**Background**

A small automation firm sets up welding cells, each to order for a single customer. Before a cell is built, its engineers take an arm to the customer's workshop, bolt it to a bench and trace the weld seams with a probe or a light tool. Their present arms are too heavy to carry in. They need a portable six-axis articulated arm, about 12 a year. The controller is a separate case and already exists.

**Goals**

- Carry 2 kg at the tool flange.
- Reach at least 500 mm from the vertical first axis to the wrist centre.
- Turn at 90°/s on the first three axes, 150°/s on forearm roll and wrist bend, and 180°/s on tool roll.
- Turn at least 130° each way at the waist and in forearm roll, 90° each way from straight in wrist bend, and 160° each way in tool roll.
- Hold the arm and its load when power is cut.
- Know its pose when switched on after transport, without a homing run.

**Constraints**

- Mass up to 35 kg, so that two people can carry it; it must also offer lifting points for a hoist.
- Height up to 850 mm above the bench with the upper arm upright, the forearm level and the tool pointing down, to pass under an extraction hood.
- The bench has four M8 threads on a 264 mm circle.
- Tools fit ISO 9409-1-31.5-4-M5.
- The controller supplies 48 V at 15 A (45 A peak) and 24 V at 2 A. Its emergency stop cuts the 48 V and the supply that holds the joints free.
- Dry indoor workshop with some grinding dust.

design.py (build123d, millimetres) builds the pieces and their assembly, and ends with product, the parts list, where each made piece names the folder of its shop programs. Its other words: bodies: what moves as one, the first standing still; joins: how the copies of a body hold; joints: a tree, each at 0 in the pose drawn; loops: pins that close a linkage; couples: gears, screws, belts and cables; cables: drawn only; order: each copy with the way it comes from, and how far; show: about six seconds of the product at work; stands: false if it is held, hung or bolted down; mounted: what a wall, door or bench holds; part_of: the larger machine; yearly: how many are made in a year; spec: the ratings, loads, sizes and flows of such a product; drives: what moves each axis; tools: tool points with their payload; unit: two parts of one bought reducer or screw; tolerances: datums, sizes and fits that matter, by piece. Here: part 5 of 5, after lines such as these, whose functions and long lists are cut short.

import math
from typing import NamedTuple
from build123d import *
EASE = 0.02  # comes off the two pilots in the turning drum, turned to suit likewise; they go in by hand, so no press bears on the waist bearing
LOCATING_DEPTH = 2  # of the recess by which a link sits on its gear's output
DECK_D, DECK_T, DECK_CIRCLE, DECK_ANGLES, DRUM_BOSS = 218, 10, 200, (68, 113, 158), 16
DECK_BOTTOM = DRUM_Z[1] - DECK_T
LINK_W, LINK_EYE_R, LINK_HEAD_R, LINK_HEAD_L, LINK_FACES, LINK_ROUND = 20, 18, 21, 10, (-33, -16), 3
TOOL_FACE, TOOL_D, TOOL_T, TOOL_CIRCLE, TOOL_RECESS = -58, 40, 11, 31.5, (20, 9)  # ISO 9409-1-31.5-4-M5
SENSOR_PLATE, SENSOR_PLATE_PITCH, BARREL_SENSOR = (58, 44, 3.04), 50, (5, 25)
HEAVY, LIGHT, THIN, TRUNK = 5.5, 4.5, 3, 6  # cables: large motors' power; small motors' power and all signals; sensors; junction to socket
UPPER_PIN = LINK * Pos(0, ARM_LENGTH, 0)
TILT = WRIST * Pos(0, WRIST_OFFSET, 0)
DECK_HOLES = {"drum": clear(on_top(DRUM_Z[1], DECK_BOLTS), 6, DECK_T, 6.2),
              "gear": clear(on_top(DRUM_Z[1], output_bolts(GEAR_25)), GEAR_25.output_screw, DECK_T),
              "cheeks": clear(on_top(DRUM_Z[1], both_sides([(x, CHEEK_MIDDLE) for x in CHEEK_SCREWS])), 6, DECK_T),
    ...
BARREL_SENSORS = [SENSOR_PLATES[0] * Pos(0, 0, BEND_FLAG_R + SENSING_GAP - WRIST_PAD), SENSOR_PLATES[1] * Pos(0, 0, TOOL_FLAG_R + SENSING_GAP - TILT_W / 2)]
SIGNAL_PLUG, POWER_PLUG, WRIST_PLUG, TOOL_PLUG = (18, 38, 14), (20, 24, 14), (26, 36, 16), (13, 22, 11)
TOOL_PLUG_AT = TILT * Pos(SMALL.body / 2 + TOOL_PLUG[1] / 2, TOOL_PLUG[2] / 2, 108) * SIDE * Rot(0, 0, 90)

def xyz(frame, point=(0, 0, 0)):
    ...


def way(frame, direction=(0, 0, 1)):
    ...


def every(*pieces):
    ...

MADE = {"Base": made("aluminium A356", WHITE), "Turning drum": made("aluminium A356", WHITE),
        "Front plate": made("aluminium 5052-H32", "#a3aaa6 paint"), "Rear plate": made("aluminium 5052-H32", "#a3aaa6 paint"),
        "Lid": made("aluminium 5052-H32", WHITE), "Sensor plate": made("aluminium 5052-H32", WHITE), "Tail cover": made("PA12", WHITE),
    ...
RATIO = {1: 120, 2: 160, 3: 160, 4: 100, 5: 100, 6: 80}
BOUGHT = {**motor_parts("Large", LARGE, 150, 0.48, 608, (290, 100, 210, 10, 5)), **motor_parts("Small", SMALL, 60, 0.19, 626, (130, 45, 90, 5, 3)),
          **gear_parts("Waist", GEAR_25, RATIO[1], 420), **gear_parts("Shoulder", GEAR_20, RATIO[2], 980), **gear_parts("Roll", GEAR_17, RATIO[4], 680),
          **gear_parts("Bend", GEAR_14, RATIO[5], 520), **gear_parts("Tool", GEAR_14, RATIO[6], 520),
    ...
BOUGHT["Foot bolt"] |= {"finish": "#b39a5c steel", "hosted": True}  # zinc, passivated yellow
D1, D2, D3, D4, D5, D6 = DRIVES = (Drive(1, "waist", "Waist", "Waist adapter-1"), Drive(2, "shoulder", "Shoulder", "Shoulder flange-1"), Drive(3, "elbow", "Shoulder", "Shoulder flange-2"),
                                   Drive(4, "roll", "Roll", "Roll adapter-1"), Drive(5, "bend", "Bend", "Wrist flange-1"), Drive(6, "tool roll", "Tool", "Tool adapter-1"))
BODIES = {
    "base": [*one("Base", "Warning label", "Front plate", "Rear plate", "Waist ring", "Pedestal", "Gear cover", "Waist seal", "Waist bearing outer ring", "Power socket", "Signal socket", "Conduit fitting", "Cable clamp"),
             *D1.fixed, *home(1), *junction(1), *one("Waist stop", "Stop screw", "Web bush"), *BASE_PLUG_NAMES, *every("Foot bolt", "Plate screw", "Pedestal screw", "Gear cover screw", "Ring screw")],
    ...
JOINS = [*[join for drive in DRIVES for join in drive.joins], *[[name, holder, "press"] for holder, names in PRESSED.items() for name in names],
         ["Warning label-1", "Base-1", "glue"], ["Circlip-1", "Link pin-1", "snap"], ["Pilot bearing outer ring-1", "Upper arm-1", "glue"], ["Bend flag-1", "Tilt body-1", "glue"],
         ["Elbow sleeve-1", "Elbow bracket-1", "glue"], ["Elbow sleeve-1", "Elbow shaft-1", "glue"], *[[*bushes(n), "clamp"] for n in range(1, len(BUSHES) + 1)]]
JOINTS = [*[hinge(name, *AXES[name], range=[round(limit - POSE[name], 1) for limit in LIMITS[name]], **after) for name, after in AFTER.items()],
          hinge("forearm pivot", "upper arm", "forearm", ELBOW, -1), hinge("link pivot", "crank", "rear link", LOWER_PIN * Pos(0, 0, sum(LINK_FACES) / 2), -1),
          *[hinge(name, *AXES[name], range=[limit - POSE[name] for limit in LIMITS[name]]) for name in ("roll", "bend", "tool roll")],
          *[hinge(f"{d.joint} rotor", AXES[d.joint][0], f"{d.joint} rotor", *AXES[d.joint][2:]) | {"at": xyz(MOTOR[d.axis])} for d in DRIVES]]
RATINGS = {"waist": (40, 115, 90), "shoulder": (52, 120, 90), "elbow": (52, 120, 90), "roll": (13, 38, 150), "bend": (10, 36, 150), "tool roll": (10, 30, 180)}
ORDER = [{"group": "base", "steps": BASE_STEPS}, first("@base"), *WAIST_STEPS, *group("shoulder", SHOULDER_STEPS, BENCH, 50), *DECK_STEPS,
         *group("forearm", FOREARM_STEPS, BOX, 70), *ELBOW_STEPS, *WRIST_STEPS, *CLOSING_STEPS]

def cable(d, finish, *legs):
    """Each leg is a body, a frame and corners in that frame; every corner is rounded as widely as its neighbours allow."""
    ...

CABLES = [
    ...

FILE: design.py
    cable(THIN, "#a5523a plastic", ("tilt body", TOOL_PLUG_AT, (-TOOL_PLUG[0] / 2, -4, 5)), ("tilt body", TILT, (35, 0, 84), (34, 30, 80), (4, 60, 62), (0, 60, 0)), ("tilt body", BARREL_SENSORS[1], (0, 0, BARREL_SENSOR[1]))),
]

# The waist's dowel holes are placed from the flexspline's seat and the deck's rim, which is turned in one chucking with that recess
TOLERANCES = {"Deck": {"general": "ISO 2768-mK", "datums": [[0, 0, DECK_BOTTOM + LOCATING_DEPTH], [(DECK_D - EASE) / 2, 0, DECK_BOTTOM + DECK_T / 2]],
                       "features": [{"at": xyz(place, (0, 0, -DECK_T / 2)), "size": "H7", "position": 0.02} for place in DECK_HOLES["gear's dowels"].places]}}

product = {
    "name": "Portable six-axis robot arm",
    "yearly": 12,
    "pieces": {**{name: {"folder": name.lower().replace(" ", "_"), **piece} for name, piece in MADE.items()}, **BOUGHT},
    "bodies": BODIES,
    "joins": JOINS,
    "joints": JOINTS,
    "loops": [{"between": ["rear link", "forearm"], "at": xyz(UPPER_PIN, (0, 0, sum(LINK_FACES) / 2)), "axis": way(UPPER_PIN)}],
    "couples": [{"follows": f"{d.joint} rotor", "drive": d.joint, "ratio": -RATIO[d.axis], "between": d.geared("wave generator", "flexspline"), "unit": True} for d in DRIVES],
    "drives": [{"joint": d.joint, "by": d.motor("stator") + d.motor("rotor"), **dict(zip(("rated", "peak", "speed"), RATINGS[d.joint])), "brake": True} for d in DRIVES],
    "tools": [{"on": "Tool flange-1", "at": xyz(TILT, (0, 0, TOOL_FACE)), "payload_kg": 2}],
    "tolerances": TOLERANCES,
    "cables": CABLES,
    "order": ORDER,
    "show": [{"move": {"waist": 25, "shoulder": 22, "elbow": 16, "roll": 8, "bend": -13}, "seconds": 1.2},
             {"move": {"waist": -30, "shoulder": 30, "elbow": 12, "roll": 8, "bend": -9, "tool roll": -55}, "seconds": 1.8, "steady": True},
             {"move": {"waist": -45, "shoulder": -10, "elbow": -15, "roll": 80, "bend": -100, "tool roll": 130}, "seconds": 1.6},
             {"move": {"waist": 0, "shoulder": 0, "elbow": 0, "roll": 0, "bend": 0, "tool roll": 0}, "seconds": 1.4}],
    "stands": False,
    "mounted": ["Base-1", *every("Foot bolt")],
    "part_of": "work bench",
    "spec": {"grams": 29000, "volts": 48, "watts": 630, "mates": [["Tool flange-1", "PCD 31.5"], ["Base-1", "PCD 264"]]},
}
